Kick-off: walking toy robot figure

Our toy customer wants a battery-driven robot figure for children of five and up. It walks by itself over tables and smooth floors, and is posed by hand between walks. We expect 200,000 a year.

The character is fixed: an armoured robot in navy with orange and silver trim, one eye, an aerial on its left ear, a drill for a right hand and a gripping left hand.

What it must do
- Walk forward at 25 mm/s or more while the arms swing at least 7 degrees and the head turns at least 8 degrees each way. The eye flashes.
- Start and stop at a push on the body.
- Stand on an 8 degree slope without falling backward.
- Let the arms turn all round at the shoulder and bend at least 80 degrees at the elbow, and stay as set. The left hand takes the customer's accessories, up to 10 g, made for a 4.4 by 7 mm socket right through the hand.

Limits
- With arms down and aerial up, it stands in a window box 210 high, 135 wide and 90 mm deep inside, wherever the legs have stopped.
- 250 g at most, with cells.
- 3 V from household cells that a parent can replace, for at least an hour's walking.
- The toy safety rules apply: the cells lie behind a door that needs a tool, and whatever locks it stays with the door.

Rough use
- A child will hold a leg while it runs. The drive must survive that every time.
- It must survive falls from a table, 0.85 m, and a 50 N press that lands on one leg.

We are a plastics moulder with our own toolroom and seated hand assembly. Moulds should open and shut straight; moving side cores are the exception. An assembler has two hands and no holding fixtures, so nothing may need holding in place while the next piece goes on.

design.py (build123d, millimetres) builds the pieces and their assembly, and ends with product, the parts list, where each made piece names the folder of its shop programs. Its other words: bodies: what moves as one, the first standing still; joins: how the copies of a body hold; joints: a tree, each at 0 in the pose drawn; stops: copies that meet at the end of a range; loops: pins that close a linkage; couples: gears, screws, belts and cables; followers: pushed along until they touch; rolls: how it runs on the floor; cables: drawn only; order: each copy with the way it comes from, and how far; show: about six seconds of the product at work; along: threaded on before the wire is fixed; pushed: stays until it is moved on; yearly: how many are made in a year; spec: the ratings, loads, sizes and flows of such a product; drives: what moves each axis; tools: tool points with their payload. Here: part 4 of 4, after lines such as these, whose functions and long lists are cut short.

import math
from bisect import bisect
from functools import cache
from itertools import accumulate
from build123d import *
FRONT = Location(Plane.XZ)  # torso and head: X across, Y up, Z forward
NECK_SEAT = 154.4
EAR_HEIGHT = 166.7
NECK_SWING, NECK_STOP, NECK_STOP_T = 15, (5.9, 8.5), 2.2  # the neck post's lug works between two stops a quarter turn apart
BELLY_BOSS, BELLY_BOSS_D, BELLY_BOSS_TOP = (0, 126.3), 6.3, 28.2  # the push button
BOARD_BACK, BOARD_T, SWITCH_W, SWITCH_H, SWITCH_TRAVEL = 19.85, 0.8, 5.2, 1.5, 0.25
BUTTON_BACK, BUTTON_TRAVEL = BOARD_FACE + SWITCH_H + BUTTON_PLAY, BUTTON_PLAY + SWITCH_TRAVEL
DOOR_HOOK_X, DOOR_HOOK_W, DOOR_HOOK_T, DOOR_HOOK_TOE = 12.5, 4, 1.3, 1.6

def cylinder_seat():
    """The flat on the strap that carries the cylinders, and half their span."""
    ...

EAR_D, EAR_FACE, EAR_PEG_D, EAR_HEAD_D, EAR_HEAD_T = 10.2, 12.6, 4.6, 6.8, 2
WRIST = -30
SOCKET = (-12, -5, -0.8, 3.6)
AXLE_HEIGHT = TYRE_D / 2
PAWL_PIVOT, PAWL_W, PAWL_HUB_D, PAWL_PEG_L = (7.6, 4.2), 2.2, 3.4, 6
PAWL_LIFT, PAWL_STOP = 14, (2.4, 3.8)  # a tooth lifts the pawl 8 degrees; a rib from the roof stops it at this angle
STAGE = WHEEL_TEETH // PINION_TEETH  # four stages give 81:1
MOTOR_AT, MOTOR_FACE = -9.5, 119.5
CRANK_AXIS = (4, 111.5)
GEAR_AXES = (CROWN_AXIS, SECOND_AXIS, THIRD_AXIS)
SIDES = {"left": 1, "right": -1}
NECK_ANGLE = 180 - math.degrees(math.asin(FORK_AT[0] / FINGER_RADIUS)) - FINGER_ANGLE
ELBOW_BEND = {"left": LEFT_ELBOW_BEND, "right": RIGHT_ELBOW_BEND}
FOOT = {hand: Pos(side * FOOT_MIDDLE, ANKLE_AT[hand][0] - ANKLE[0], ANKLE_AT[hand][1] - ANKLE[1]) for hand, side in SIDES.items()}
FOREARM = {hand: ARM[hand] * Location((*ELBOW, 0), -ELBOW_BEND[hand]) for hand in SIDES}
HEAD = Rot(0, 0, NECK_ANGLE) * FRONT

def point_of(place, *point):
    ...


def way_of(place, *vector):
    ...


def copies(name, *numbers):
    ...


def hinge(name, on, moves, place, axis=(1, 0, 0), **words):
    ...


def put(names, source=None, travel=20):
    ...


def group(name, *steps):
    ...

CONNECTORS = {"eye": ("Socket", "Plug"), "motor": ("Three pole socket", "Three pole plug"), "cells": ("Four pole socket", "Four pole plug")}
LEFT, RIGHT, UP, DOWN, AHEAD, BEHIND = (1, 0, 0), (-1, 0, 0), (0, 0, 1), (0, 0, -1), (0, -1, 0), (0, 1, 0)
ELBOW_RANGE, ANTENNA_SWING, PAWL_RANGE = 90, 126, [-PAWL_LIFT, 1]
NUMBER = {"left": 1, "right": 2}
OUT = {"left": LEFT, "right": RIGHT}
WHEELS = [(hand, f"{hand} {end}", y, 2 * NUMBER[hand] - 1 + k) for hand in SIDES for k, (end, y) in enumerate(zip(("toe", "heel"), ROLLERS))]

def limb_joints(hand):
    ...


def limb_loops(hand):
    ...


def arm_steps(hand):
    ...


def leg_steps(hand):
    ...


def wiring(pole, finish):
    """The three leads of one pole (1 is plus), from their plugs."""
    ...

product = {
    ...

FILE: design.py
    "joints": [
        hinge("crank", "torso", "crank", (0, *CRANK_AXIS)),
        *[hinge(name, "torso", name, (0, *axis)) for name, axis in zip(("crown gear", "second gear", "third gear"), GEAR_AXES)],
        hinge("rotor", "torso", "rotor", (0, MOTOR_AT, MOTOR_FACE), UP),
        *limb_joints("left"), *limb_joints("right"),
        *[hinge(f"{name} roller", f"{hand} foot", f"{name} roller", point_of(FOOT[hand], 0, y, AXLE_HEIGHT)) for hand, name, y, _ in WHEELS],
        *[hinge(f"{name} pawl", f"{hand} foot", f"{name} pawl", point_of(FOOT[hand], 0, y + PAWL_PIVOT[0], AXLE_HEIGHT + PAWL_PIVOT[1]),
                range=PAWL_RANGE) for hand, name, y, _ in WHEELS],
        hinge("neck", "torso", "head", (0, 0, NECK_SEAT), UP, range=[-NECK_SWING - NECK_ANGLE, NECK_SWING - NECK_ANGLE]),
        hinge("antenna", "head", "antenna", point_of(HEAD, EAR_FACE, EAR_HEIGHT), way_of(HEAD, 1, 0, 0), range=[-ANTENNA_SWING, ANTENNA_SWING],
              holds_by=["Antenna ring-1", "Head front-1"]),
        *[{"name": name, "type": "slide", "on": "torso", "moves": body, "at": point_of(FRONT, *BELLY_BOSS, BUTTON_BACK), "axis": list(BEHIND),
           "range": [0, travel]} for name, body, travel in (("button", "button", BUTTON_TRAVEL), ("switch", "switch stem", SWITCH_TRAVEL))],
    ],
    "stops": [*[{"joint": f"{hand} elbow", "at": end - ELBOW_BEND[hand],
                 "between": [f"{hand.title()} forearm inner-1", f"{hand.title()} upper arm inner-1"]} for hand in SIDES for end in (0, ELBOW_RANGE)],
              *[{"joint": "neck", "at": side * NECK_SWING - NECK_ANGLE, "between": ["Neck post-1", shell]}
                for side, shell in ((-1, "Torso front-1"), (1, "Torso back-1"))],
              *[{"joint": f"{name} pawl", "at": -PAWL_LIFT, "between": [f"Pawl-{n}", f"Foot-{NUMBER[hand]}"]} for hand, name, _, n in WHEELS],
              *[{"joint": "button", "at": end, "between": ["Belly boss-1", stop]}
                for end, stop in ((0, "Torso front-1"), (BUTTON_TRAVEL, "Switch stem-1"))],
              {"joint": "switch", "at": SWITCH_TRAVEL, "between": ["Switch stem-1", "Switch-1"]}],
    "loops": [*limb_loops("left"), *limb_loops("right")],
    "couples": [
        {"follows": "third gear", "drive": "crank", "ratio": -STAGE, "between": ["Compound gear-2", "Output gear-1"]},
        {"follows": "second gear", "drive": "third gear", "ratio": -STAGE, "between": ["Compound gear-1", "Compound gear-2"]},
        {"follows": "crown gear", "drive": "second gear", "ratio": -STAGE, "between": ["Crown gear-1", "Compound gear-1"]},
        {"follows": "rotor", "drive": "crown gear", "ratio": STAGE, "between": ["Motor pinion-1", "Crown gear-1"]},
    ],
    "followers": [{"joint": "neck", "between": ["Neck post-1", "Right leg lever-1"], "pushed": True},
                  {"joint": "switch", "between": ["Switch stem-1", "Belly boss-1"], "toward": -1},
                  *[{"joint": f"{name} pawl", "between": [f"Pawl-{n}", f"Roller-{n}"], "toward": 1} for _, name, _, n in WHEELS]],
    "rolls": {"along": list(AHEAD), "wheels": [[f"{name} roller", *copies("Tyre", 2 * n - 1, 2 * n)] for _, name, _, n in WHEELS]},
    # The motor gives 0.7 mN m through 81:1 at 65%; the clutch sets the peak.
    "drives": [{"joint": "crank", "by": ["Motor-1", "Motor shaft-1"], "rated": 0.037, "peak": 0.07, "speed": 780}],
    "tools": [{"on": "Fist-1", "at": point_of(FOREARM["left"], 0, WRIST + (SOCKET[0] + SOCKET[1]) / 2), "payload_kg": 0.01}],
    # One rail: two AAA cells in series, 3 V, 0.4 A walking and 0.8 A for a moment as the clutch lets go.
    # Cells: by their plug to J1 and the resettable fuse F1. The belly button presses SW1, which tells the chip U1 to start or stop; it is the only stop.
    # U1 takes at most 0.2 mA and resets no higher than 1.8 V. It is fed through the Schottky diode D2 from the same rail:
    # C3, of 220 µF, carries it while the motor starts, and D2 blocks cells that are put in backward.
    # Motor: from J2, switched by the MOSFET Q1 (5 A, specified for a 1.8 V gate), with D1 and C1 across it.
    # Eye: from J3, through the neck post; U1 sinks its 10 mA through R1.
    # Each pair of leads is soldered to its own part beforehand, and ends in a keyed plug of 1 A: 4 poles for the cells, 3 for the motor, 2 for the eye.
    # All three go in while the chest is open.
    "cables": [*wiring(1, "red plastic"), *wiring(-1, "black plastic")],
    "order": [
        group("motor", put(["Motor-1", "Motor shaft-1"]), put("Motor pinion-1", DOWN)),
        group("crank", put("Crank-2"), put("Crank shaft-1", LEFT)),
        group("board", put("Switch board-1"), put(["Switch-1", "Switch stem-1"], AHEAD),
              put([f"{socket}-1" for socket, _ in CONNECTORS.values()], AHEAD)),
        group("gearbox", put("Gearbox right-1"), put([*copies("Gear pin", 1, 2, 3), "Hip pin-1", "Link pin-1"], LEFT, 45), put("@crank", RIGHT),
              put("Clutch spring-1", LEFT),
              *[put(piece, LEFT) for piece in ("Crown gear-1", "Output gear-1", "Clutch plate-1", "@motor", "Compound gear-2", "Compound gear-1")],
              put("@board", LEFT, 35), put("Gearbox left-1", LEFT, 30), put(copies("Gearbox screw", 1, 2, 3), RIGHT), put("Crank-1", LEFT),
              put("Three pole plug-1", UP)),
        *arm_steps("left"), *arm_steps("right"), *leg_steps("left"), *leg_steps("right"),
        group("antenna", put("Antenna-1"), put("Antenna ring-1", way_of(HEAD, -1, 0, 0))),
        group("head", put("Head front-1"), put("Eye ring-1", way_of(HEAD, 0, 0, 1)),
              *[put(piece, way_of(HEAD, 0, 0, -1), 25)
                for piece in ("Eye lens-1", "Eye LED-1", "Neck post-1", "@antenna", "Ear cap-1", "Head back-1", "Head screw-1")]),
        group("bridge", put("Bridge contact-1"), put("Cell spring-1", LEFT)),
        group("terminal", put("Terminal-2"), put("Cell spring-2", RIGHT)),
        group("door", put("Battery door-1"), put("Screw keeper-1", AHEAD)),
        group("back", put("Torso back-1"), *[put(piece, BEHIND) for piece in ("Door insert-1", "Terminal-1", "@terminal", "@bridge")]),
        group("front", put("Torso front-1"), put("Chest cylinders-1", way_of(FRONT * cylinder_seat()[0], 0, 0, 1)), put("Belly boss-1", BEHIND, 35)),
        # The chassis stands on its legs, the arms hang on its stubs and the head stands in its socket, so that no part needs a hand of its own.
        put("@gearbox"),
        *[put(piece, OUT[hand], 30) for hand, n in NUMBER.items()
          for piece in (f"{hand.title()} leg lever-1", f"@{hand} leg", f"Lever screw-{n}", f"@{hand} arm")],
        put("@head", UP, 40), put("Plug-1", UP, 10), put("@back", BEHIND, 40), put("Lug screw-1", AHEAD, 30), put("Four pole plug-1", UP, 10),
        put("@front", AHEAD, 90), put(copies("Torso screw", 1, 2, 3, 4), BEHIND, 30),
        put("Cell-1", BEHIND), put("Cell-2", BEHIND), {"put": ["@door"], "path": [[0, 0, DOOR_HOOK_TOE + 0.2], [0, 20, 0]]},
        put("Door screw-1", BEHIND),
    ],
    "show": [
        {"move": {"right shoulder": 55, "right elbow": -20, "left elbow": 30, "left shoulder": 15}, "seconds": 1.2},
        {"move": {"button": BUTTON_TRAVEL}, "seconds": 0.2},
        {"move": {"button": 0}, "seconds": 0.2},
        {"light": True, "seconds": 0.3},
        {"move": {"crank": 1800, "roll": 108}, "seconds": 2.4, "steady": True},
        {"move": {"right shoulder": 0, "right elbow": 0, "left elbow": -40, "left shoulder": 0}, "seconds": 1},
    ],
    "spec": {"grams": 190, "volts": 3, "size": [None, None, 190]},
}
